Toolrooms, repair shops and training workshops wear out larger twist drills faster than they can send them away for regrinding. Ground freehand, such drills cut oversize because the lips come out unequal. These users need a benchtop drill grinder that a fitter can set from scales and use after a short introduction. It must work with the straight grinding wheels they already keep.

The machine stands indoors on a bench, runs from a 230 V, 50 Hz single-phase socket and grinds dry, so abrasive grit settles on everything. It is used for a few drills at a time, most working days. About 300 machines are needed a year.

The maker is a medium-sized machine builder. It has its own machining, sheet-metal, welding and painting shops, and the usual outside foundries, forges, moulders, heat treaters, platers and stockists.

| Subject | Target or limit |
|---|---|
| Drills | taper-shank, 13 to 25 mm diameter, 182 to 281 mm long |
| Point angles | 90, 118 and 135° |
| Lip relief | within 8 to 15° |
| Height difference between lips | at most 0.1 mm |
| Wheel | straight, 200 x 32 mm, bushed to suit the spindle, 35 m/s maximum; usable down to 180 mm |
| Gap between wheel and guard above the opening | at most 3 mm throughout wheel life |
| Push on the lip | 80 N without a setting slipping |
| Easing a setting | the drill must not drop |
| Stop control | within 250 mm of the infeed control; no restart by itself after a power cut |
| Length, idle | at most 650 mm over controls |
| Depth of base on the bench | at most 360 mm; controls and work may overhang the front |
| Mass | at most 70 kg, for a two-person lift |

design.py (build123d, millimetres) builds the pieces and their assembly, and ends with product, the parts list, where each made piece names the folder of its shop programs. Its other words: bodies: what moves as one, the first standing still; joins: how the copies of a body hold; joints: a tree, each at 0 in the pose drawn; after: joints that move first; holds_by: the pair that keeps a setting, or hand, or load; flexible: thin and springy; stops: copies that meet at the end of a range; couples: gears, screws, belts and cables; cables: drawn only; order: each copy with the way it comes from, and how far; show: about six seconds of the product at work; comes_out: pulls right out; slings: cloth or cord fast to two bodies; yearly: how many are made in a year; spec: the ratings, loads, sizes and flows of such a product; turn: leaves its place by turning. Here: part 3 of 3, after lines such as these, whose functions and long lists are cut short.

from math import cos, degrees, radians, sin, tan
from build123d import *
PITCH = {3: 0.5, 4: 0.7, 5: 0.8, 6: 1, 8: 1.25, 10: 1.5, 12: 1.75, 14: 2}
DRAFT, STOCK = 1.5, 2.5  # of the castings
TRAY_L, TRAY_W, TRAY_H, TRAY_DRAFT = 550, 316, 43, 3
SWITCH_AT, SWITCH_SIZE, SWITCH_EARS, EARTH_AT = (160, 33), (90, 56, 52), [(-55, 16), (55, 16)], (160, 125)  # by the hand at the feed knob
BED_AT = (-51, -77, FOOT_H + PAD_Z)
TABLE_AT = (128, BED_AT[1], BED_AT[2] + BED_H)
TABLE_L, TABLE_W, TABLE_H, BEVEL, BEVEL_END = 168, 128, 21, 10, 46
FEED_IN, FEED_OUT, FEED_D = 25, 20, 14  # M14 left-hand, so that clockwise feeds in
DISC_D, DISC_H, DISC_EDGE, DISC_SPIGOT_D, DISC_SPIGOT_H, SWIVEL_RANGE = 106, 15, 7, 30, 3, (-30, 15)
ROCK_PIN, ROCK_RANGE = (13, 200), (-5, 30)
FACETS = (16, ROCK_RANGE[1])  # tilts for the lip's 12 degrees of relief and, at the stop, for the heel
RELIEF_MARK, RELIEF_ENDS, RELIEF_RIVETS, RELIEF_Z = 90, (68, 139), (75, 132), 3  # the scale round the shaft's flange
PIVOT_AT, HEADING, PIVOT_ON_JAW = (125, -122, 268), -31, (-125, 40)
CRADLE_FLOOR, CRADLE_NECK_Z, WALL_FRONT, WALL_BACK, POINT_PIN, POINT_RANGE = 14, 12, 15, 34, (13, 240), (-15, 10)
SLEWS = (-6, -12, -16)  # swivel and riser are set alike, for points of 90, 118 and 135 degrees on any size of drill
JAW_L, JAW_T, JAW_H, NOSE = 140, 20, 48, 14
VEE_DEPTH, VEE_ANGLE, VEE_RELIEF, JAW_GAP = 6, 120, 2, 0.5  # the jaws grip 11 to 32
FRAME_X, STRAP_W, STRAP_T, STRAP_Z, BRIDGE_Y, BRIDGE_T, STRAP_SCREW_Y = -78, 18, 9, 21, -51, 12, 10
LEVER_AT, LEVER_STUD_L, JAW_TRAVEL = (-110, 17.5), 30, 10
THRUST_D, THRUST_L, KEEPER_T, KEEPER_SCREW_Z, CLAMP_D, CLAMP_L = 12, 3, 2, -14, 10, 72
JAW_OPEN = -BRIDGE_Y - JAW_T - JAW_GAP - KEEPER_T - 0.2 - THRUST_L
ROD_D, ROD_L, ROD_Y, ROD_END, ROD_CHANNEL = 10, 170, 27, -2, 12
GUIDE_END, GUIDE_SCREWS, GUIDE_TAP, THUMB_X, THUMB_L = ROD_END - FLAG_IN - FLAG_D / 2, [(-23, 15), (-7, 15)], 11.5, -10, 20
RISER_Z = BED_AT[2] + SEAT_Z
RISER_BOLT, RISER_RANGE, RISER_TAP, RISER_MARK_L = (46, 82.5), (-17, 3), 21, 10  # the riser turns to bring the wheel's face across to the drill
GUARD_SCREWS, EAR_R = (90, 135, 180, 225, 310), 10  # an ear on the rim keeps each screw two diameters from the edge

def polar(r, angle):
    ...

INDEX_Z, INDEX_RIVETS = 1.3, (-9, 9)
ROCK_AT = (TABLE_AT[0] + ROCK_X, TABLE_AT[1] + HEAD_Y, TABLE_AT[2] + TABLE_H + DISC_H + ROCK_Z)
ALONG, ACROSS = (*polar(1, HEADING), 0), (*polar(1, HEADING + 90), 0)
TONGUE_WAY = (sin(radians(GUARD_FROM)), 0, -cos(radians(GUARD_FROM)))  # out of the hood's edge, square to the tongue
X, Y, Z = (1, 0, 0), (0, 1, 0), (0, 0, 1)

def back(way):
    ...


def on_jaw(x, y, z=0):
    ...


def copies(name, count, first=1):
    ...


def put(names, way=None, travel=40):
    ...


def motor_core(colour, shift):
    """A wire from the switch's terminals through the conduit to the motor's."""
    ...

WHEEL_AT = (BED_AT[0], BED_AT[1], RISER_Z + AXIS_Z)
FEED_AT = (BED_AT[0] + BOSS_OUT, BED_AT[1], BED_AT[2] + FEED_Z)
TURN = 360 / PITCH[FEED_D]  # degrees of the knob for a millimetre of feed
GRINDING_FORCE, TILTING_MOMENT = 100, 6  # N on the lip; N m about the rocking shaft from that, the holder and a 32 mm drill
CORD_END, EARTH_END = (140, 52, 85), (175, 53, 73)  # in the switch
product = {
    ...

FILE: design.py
    "bodies": {
        "frame": ["Tray-1"],
        "wheelhead": ["Riser-1", "Motor-1", "Motor cowl-1", *copies("Motor screw", 4), "Conduit gland-1", "Guard back-1", "Guard rim-1", "Guard front-1",
                      *copies("Guard screw with thread lock", len(GUARD_SCREWS)), "Spark plate-1", "Spark stud-1", "Spark lock nut-1", "Spark washer-1",
                      "Tongue-1", *copies("Tongue screw", 2), *copies("Tongue nut", 2)],
        "wheel": ["Motor shaft-1", "Key-1", "Inner flange-1", *copies("Blotter", 2), "Grinding wheel-1", "Outer flange-1", "Wheel nut-1"],
        "feed screw": ["Feed screw-1", "End washer-1", "End screw with thread lock-1", "Dial-1", "Dial screw-1", "Feed knob-1", "Knob screw-1"],
        "table": ["Table-1", "Feed nut-1", *copies("Nut screw", 2), "Swivel washer-1", "Swivel bolt-1", "Stop pin-1", "Swivel scale-1", *copies("Drive rivet", 2, 13)],
        "swivel": ["Swivel disc-1", "Bracket-1", "Bracket key-1", *copies("Bracket screw", 2), "Stop pin-2", "Swivel index-1", *copies("Drive rivet", 2, 15)],
        "rocker": ["Rocking shaft-1", "Friction lining-1", "Knob washer-1", *copies("Disc spring", 2), "Star knob-1", "Relief scale-1", *copies("Drive rivet", 2, 17),
                   "Rocking arm-1", *copies("Arm screw", 3), "Cradle-1", *copies("Cradle screw", 2), "Stop pin-3", "Pivot screw-1"],
        "block": ["Pivot block-1", "Lock lever-1", "Lock lever screw-1"],
        "holder": ["Fixed jaw-1", *copies("Strap", 2), *copies("Strap screw with thread lock", 2), "Bridge-1", *copies("Bridge screw", 2), "Finger-1", *copies("Finger screw", 2),
                   "Stop guide-1", *copies("Guide screw", 2), "Thumb screw-1"],
        "back stop": ["Stop rod-1", "Stop flag-1"],
        "jaw": ["Moving jaw-1", "Keeper-1", "Keeper screw with thread lock-1"],
        "clamp screw": ["Clamp screw-1", "Clamp handle-1", "Clamp handle screw-1", "Handle pin-1"],
    },
    "joins": [  # spring pins and grooved rivets hold by their own oversize, which isn't drawn
        ["Guard rim-1", "Guard front-1", "weld"],  # MIG corner seam, ground flush; the edges of the opening are broken with it
        ["Spark stud-1", "Spark plate-1", "weld"],  # TIG plug weld from below
        ["Stop flag-1", "Stop rod-1", "press"], ["Handle pin-1", "Clamp screw-1", "press"],
        *[[f"Stop pin-{k}", piece, "press"] for k, piece in enumerate(["Table-1", "Bracket-1", "Cradle-1"], 1)],
        *[[f"Drive rivet-{k}", piece, "press"] for k, piece in enumerate(8 * ["Bed-1"] + 4 * ["Tray-1"] + 2 * ["Table-1"] + 2 * ["Swivel disc-1"] + 2 * ["Rocking shaft-1"], 1)],
        *[[gland, "Conduit-1", "snap"] for gland in copies("Conduit gland", 2)],
    ],

    "joints": [
        {"name": "riser", "type": "hinge", "on": "frame", "moves": "wheelhead", "at": (*BED_AT[:2], RISER_Z), "axis": Z, "range": RISER_RANGE, "holds_by": ["Riser washer-1", "Riser-1"]},
        {"name": "spindle", "type": "hinge", "on": "wheelhead", "moves": "wheel", "at": WHEEL_AT, "axis": Y},  # the wheel runs down onto the lip, at 29 m/s
        {"name": "knob", "type": "hinge", "on": "frame", "moves": "feed screw", "at": FEED_AT, "axis": back(X), "range": [-FEED_OUT * TURN, FEED_IN * TURN]},
        {"name": "feed", "type": "slide", "on": "frame", "moves": "table", "at": TABLE_AT, "axis": X, "range": [-FEED_IN, FEED_OUT]},
        {"name": "swivel", "type": "hinge", "on": "table", "moves": "swivel", "at": (*TABLE_AT[:2], TABLE_AT[2] + TABLE_H), "axis": Z, "range": SWIVEL_RANGE,
         "holds_by": ["Swivel washer-1", "Swivel disc-1"]},
        {"name": "rock", "type": "hinge", "on": "swivel", "moves": "rocker", "at": ROCK_AT, "axis": Y, "range": ROCK_RANGE, "holds_by": ["Friction lining-1", "Bracket-1"]},  # locked by the star knob; eased half a turn, its disc springs outweigh the holder only by a thin margin, so it still needs a balancing spring, which isn't drawn
        {"name": "point", "type": "hinge", "on": "rocker", "moves": "block", "at": PIVOT_AT, "axis": Z, "range": POINT_RANGE, "holds_by": ["Pivot screw-1", "Pivot block-1"]},
        {"name": "reach", "type": "slide", "on": "block", "moves": "holder", "at": on_jaw(PIVOT_ON_JAW[0], LEVER_AT[1]), "axis": ALONG, "range": [-JAW_TRAVEL, JAW_TRAVEL],
         "holds_by": ["Lock lever-1", "Fixed jaw-1"]},
        {"name": "stop", "type": "turn-slide", "on": "holder", "moves": "back stop", "at": on_jaw(GUIDE_END, ROD_Y), "axis": ALONG, "range": {"slide": [0, ROD_L], "turn": [-90, 0]},
         "after": {"stop.slide": 20}, "comes_out": True, "holds_by": ["Thumb screw-1", "Stop rod-1"]},
        {"name": "jaw", "type": "slide", "on": "holder", "moves": "jaw", "at": on_jaw(FRAME_X, -JAW_T / 2), "axis": back(ACROSS), "range": [-JAW_GAP, JAW_OPEN]},
        {"name": "clamp", "type": "hinge", "on": "jaw", "moves": "clamp screw", "at": on_jaw(FRAME_X, -JAW_T), "axis": back(ACROSS),
         "range": [-JAW_GAP * 360 / PITCH[CLAMP_D], JAW_OPEN * 360 / PITCH[CLAMP_D]]},
    ],
    "couples": [
        {"follows": "feed", "drive": "knob", "ratio": -1 / TURN, "left": True, "between": ["Feed nut-1", "Feed screw-1"]},
        {"follows": "jaw", "drive": "clamp", "ratio": PITCH[CLAMP_D] / 360, "between": ["Bridge-1", "Clamp screw-1"]},  # the screw pushes the jaw, the keeper draws it back
    ],
    "stops": [  # the gib screws, the spark plate and the tongue are set and locked by their nuts, and are listed as no joints
        {"joint": "feed", "at": -FEED_IN, "between": ["Feed nut-1", "End washer-1"]}, {"joint": "feed", "at": FEED_OUT, "between": ["Feed nut-1", "Feed screw-1"]},
        *[{"joint": "riser", "at": at, "between": ["Riser-1", "Riser bolt-1"]} for at in RISER_RANGE],
        *[{"joint": "swivel", "at": at, "between": ["Swivel disc-1", "Stop pin-1"]} for at in SWIVEL_RANGE],
        *[{"joint": "rock", "at": at, "between": ["Rocking shaft-1", "Stop pin-2"]} for at in ROCK_RANGE],
        *[{"joint": "point", "at": at, "between": ["Pivot block-1", "Stop pin-3"]} for at in POINT_RANGE],
        *[{"joint": "reach", "at": at, "between": ["Fixed jaw-1", "Lock lever-1"]} for at in (-JAW_TRAVEL, JAW_TRAVEL)],
        {"joint": "stop.slide", "at": 0, "between": ["Stop flag-1", "Stop guide-1"]},
        {"joint": "jaw", "at": -JAW_GAP, "between": ["Moving jaw-1", "Fixed jaw-1"]}, {"joint": "jaw", "at": JAW_OPEN, "between": ["Clamp screw-1", "Bridge-1"]},
    ],
    "slings": [["Conduit-1", "frame", "wheelhead"]],
    "cables": [  # the three-core mains cord; live, neutral and earth to the motor; the tray's earth wire
        {"d": 8, "finish": "black rubber", "through": [["frame", CORD_END, Y], ["frame", (140, 90, 85), Y], ["frame", (100, 140, 80), (-1, 0.6, -0.1)], ["frame", (35, 175, 70), (-1, 0.9, -0.4)],
                                                       ["frame", (12, 215, 45), (0, 0.4, -1)], ["frame", (10, 258, 12), (0, 1, -0.2)], ["frame", (-20, 270, 18), back(X)]]},
        *[motor_core(colour, shift) for colour, shift in (("brown", -2.5), ("blue", 2.5), ("green", 0))],
        {"d": 3.6, "finish": "green plastic", "through": [["frame", EARTH_END, Y], ["frame", Vector(EARTH_END) + (0, 31, 0), Y], ["frame", (EARTH_AT[0], EARTH_AT[1] - 16, 62), Y]]},
    ],
    "spec": {"volts": 230, "watts": 370, "rpm": 2800, "size": [590, None, 410],
             "work": [{"drive": "knob", "by": "hand", "out": "feed", "travel": FEED_IN + FEED_OUT, "newtons": GRINDING_FORCE}],
             "loads": [{"on": "Fixed jaw-1", "newtons": GRINDING_FORCE, "way": ALONG, "at": on_jaw(-JAW_L, VEE_DEPTH)}, {"joint": "rock", "newton_metres": TILTING_MOMENT}]},
    "order": [
        put("Bed-1"),
        {"group": "feed screw", "steps": [put("Feed screw-1"), put("Feed nut-1", back(X), 50), put("End washer-1", back(X)), put("End screw with thread lock-1", back(X)), put("Thrust washer-1", X, 70)]},
        {"put": ["@feed screw"], "path": [(-68, 0, 0), (0, 0, 70)]},
        put("Thrust washer-2", X), put("Dial-1", X), put("Feed knob-1", X, 50), put("Knob screw-1, Dial screw-1", Y),
        put("Table-1", back(X), 190), put("Gib-1", back(X), 190), put(copies("Gib screw", 3), Y), put(copies("Gib lock nut", 3), Y), put(copies("Nut screw", 2), Z),
        put("Riser-1", Z), put("Riser washer-1", Z), put("Riser bolt-1", Z, 80),
        put("Tray-1", back(Z)), put(copies("Bed screw", 4) + copies("Foot", 4), back(Z), 80),
        put("Nameplate-1", back(Y)), put(copies("Drive rivet", 4), (0, *polar(1, 180 - DRAFT))), put("Riser scale-1", Y), put(copies("Drive rivet", 2, 7), (0, *polar(1, DRAFT))),
        put("Rating plate-1", X), put(copies("Drive rivet", 4, 9), (cos(radians(TRAY_DRAFT)), 0, sin(radians(TRAY_DRAFT)))),
        put("Dial index-1, Swivel scale-1, Stop pin-1", Z), put(copies("Drive rivet", 2, 5) + copies("Drive rivet", 2, 13), Z),
        {"group": "swivel", "steps": [put("Swivel disc-1"), put("Swivel index-1", X), *[put(f"Drive rivet-{k}", (*polar(1, a), 0)) for k, a in enumerate(INDEX_RIVETS, 15)],
                                      put("Bracket key-1", Z), put("Bracket-1", Z), put(copies("Bracket screw", 2), back(Z)), put("Stop pin-2", back(Y))]},
        put("@swivel", Z), put("Swivel washer-1", Z), put("Swivel bolt-1", Z, 50),
        {"group": "shaft", "steps": [put("Rocking shaft-1"), put("Relief scale-1", Z), *[put(f"Drive rivet-{k}", (cos(radians(a)), 0, sin(radians(a)))) for k, a in enumerate(RELIEF_RIVETS, 17)]]},
        {"group": "rocker", "steps": [put("Rocking arm-1"), put("@shaft", Y), put("Friction lining-1", Y, 70), put(copies("Arm screw", 3), back(Y)), put("Cradle-1", back(Y)), put(copies("Cradle screw", 2), Y),
                                      put("Stop pin-3", Z, 70), put("Pivot block-1", Z, 70), put("Pivot screw-1", Z, 80)]},
        put("@rocker", back(Y), 70), put("Knob washer-1", Y), put("Disc spring-1", Y), put("Disc spring-2", Y), put("Star knob-1", Y),
        {"group": "holder", "steps": [put("Bridge-1"), put("Clamp screw-1", ACROSS, 70), put("Moving jaw-1", ACROSS), put("Keeper-1", back(Z)), put("Keeper screw with thread lock-1", back(ACROSS), 12),
                                      put("Strap-1", Z), put("Strap-2", back(Z)), put(copies("Bridge screw", 2), back(ACROSS)), put("Fixed jaw-1", ACROSS),
                                      put("Strap screw with thread lock-1", Z), put("Strap screw with thread lock-2", back(Z)), put("Finger-1", back(ALONG)), put(copies("Finger screw", 2), back(ALONG)),
                                      put("Stop guide-1", ACROSS), put(copies("Guide screw", 2), ACROSS),
                                      put("Clamp handle-1, Clamp handle screw-1", back(ACROSS)), put("Handle pin-1", (*polar(-sin(radians(48)), HEADING), cos(radians(48))))]},
        put("@holder", ALONG, 70), put("Lock lever-1, Lock lever screw-1", Z),
        {"group": "back stop", "steps": [put("Stop rod-1"), put("Stop flag-1", back(Z))]}, put("@back stop", ALONG, ROD_L + 10), put("Thumb screw-1", back(Z), 15),
        put("Motor-1, Motor cowl-1, Motor shaft-1", Y, 100), put("Guard back-1", back(Y), 90), put(copies("Motor screw", 4), back(Y)), put("Key-1", X, 10),
        *[put(name, back(Y), 80) for name in ("Inner flange-1", "Blotter-1", "Grinding wheel-1", "Blotter-2", "Outer flange-1", "Wheel nut-1")],
        {"group": "hood", "steps": [put("Guard rim-1"), put("Guard front-1", back(Y))]},
        {"group": "spark plate", "steps": [put("Spark plate-1"), put("Spark stud-1", Z)]},
        {"group": "guard", "steps": [put("@hood"), put("@spark plate", back(Z)), put("Spark washer-1", Z), put("Spark lock nut-1", Z),
                                     put("Tongue-1", TONGUE_WAY), put(copies("Tongue screw", 2), TONGUE_WAY), put(copies("Tongue nut", 2), back(TONGUE_WAY), 20)]},
        put("@guard", back(Y), 90), *[put(f"Guard screw with thread lock-{k}", (cos(radians(a)), 0, sin(radians(a))), 20) for k, a in enumerate(GUARD_SCREWS, 1)],
        {"group": "switch", "steps": [put("Switch-1, Stop button-1"), put("Conduit gland-2", back(X)), put("Conduit-1", back(X)), put("Conduit gland-1", back(X)), put("Cord gland-1, Earth gland-1", Y)]},
        {"put": ["@switch"], "path": [(15, 0, 0), (0, 0, 10), (0, 200, 0)]}, put(copies("Switch screw", 2), Z),
        put("Earth washer-1", Z), put("Earth tag-1", Z), put("Earth screw-1", Z), put("Mains plug-1", Y),
    ],
    "show": [
        {"move": {"clamp": 3930, "knob": -12 * TURN, "stop.slide": 125}, "seconds": 1},
        {"move": {"riser": SLEWS[1], "swivel": SLEWS[1], "reach": -JAW_TRAVEL, "rock": FACETS[0], "stop.turn": -90}, "seconds": 1.2},
        {"move": {"knob": 1 * TURN, "spindle": 1440}, "seconds": 1.2, "steady": True}, {"move": {"knob": -12 * TURN, "rock": FACETS[1], "spindle": 2520}, "seconds": 0.9, "steady": True},
        {"move": {"knob": -2.7 * TURN, "spindle": 3960}, "seconds": 1.2, "steady": True},
        {"move": {"knob": 0, "riser": 0, "swivel": 0, "reach": 0, "rock": 0, "stop.turn": 0, "spindle": 4320}, "seconds": 1}, {"move": {"clamp": 0, "stop.slide": 0}, "seconds": 0.5},
    ],
}
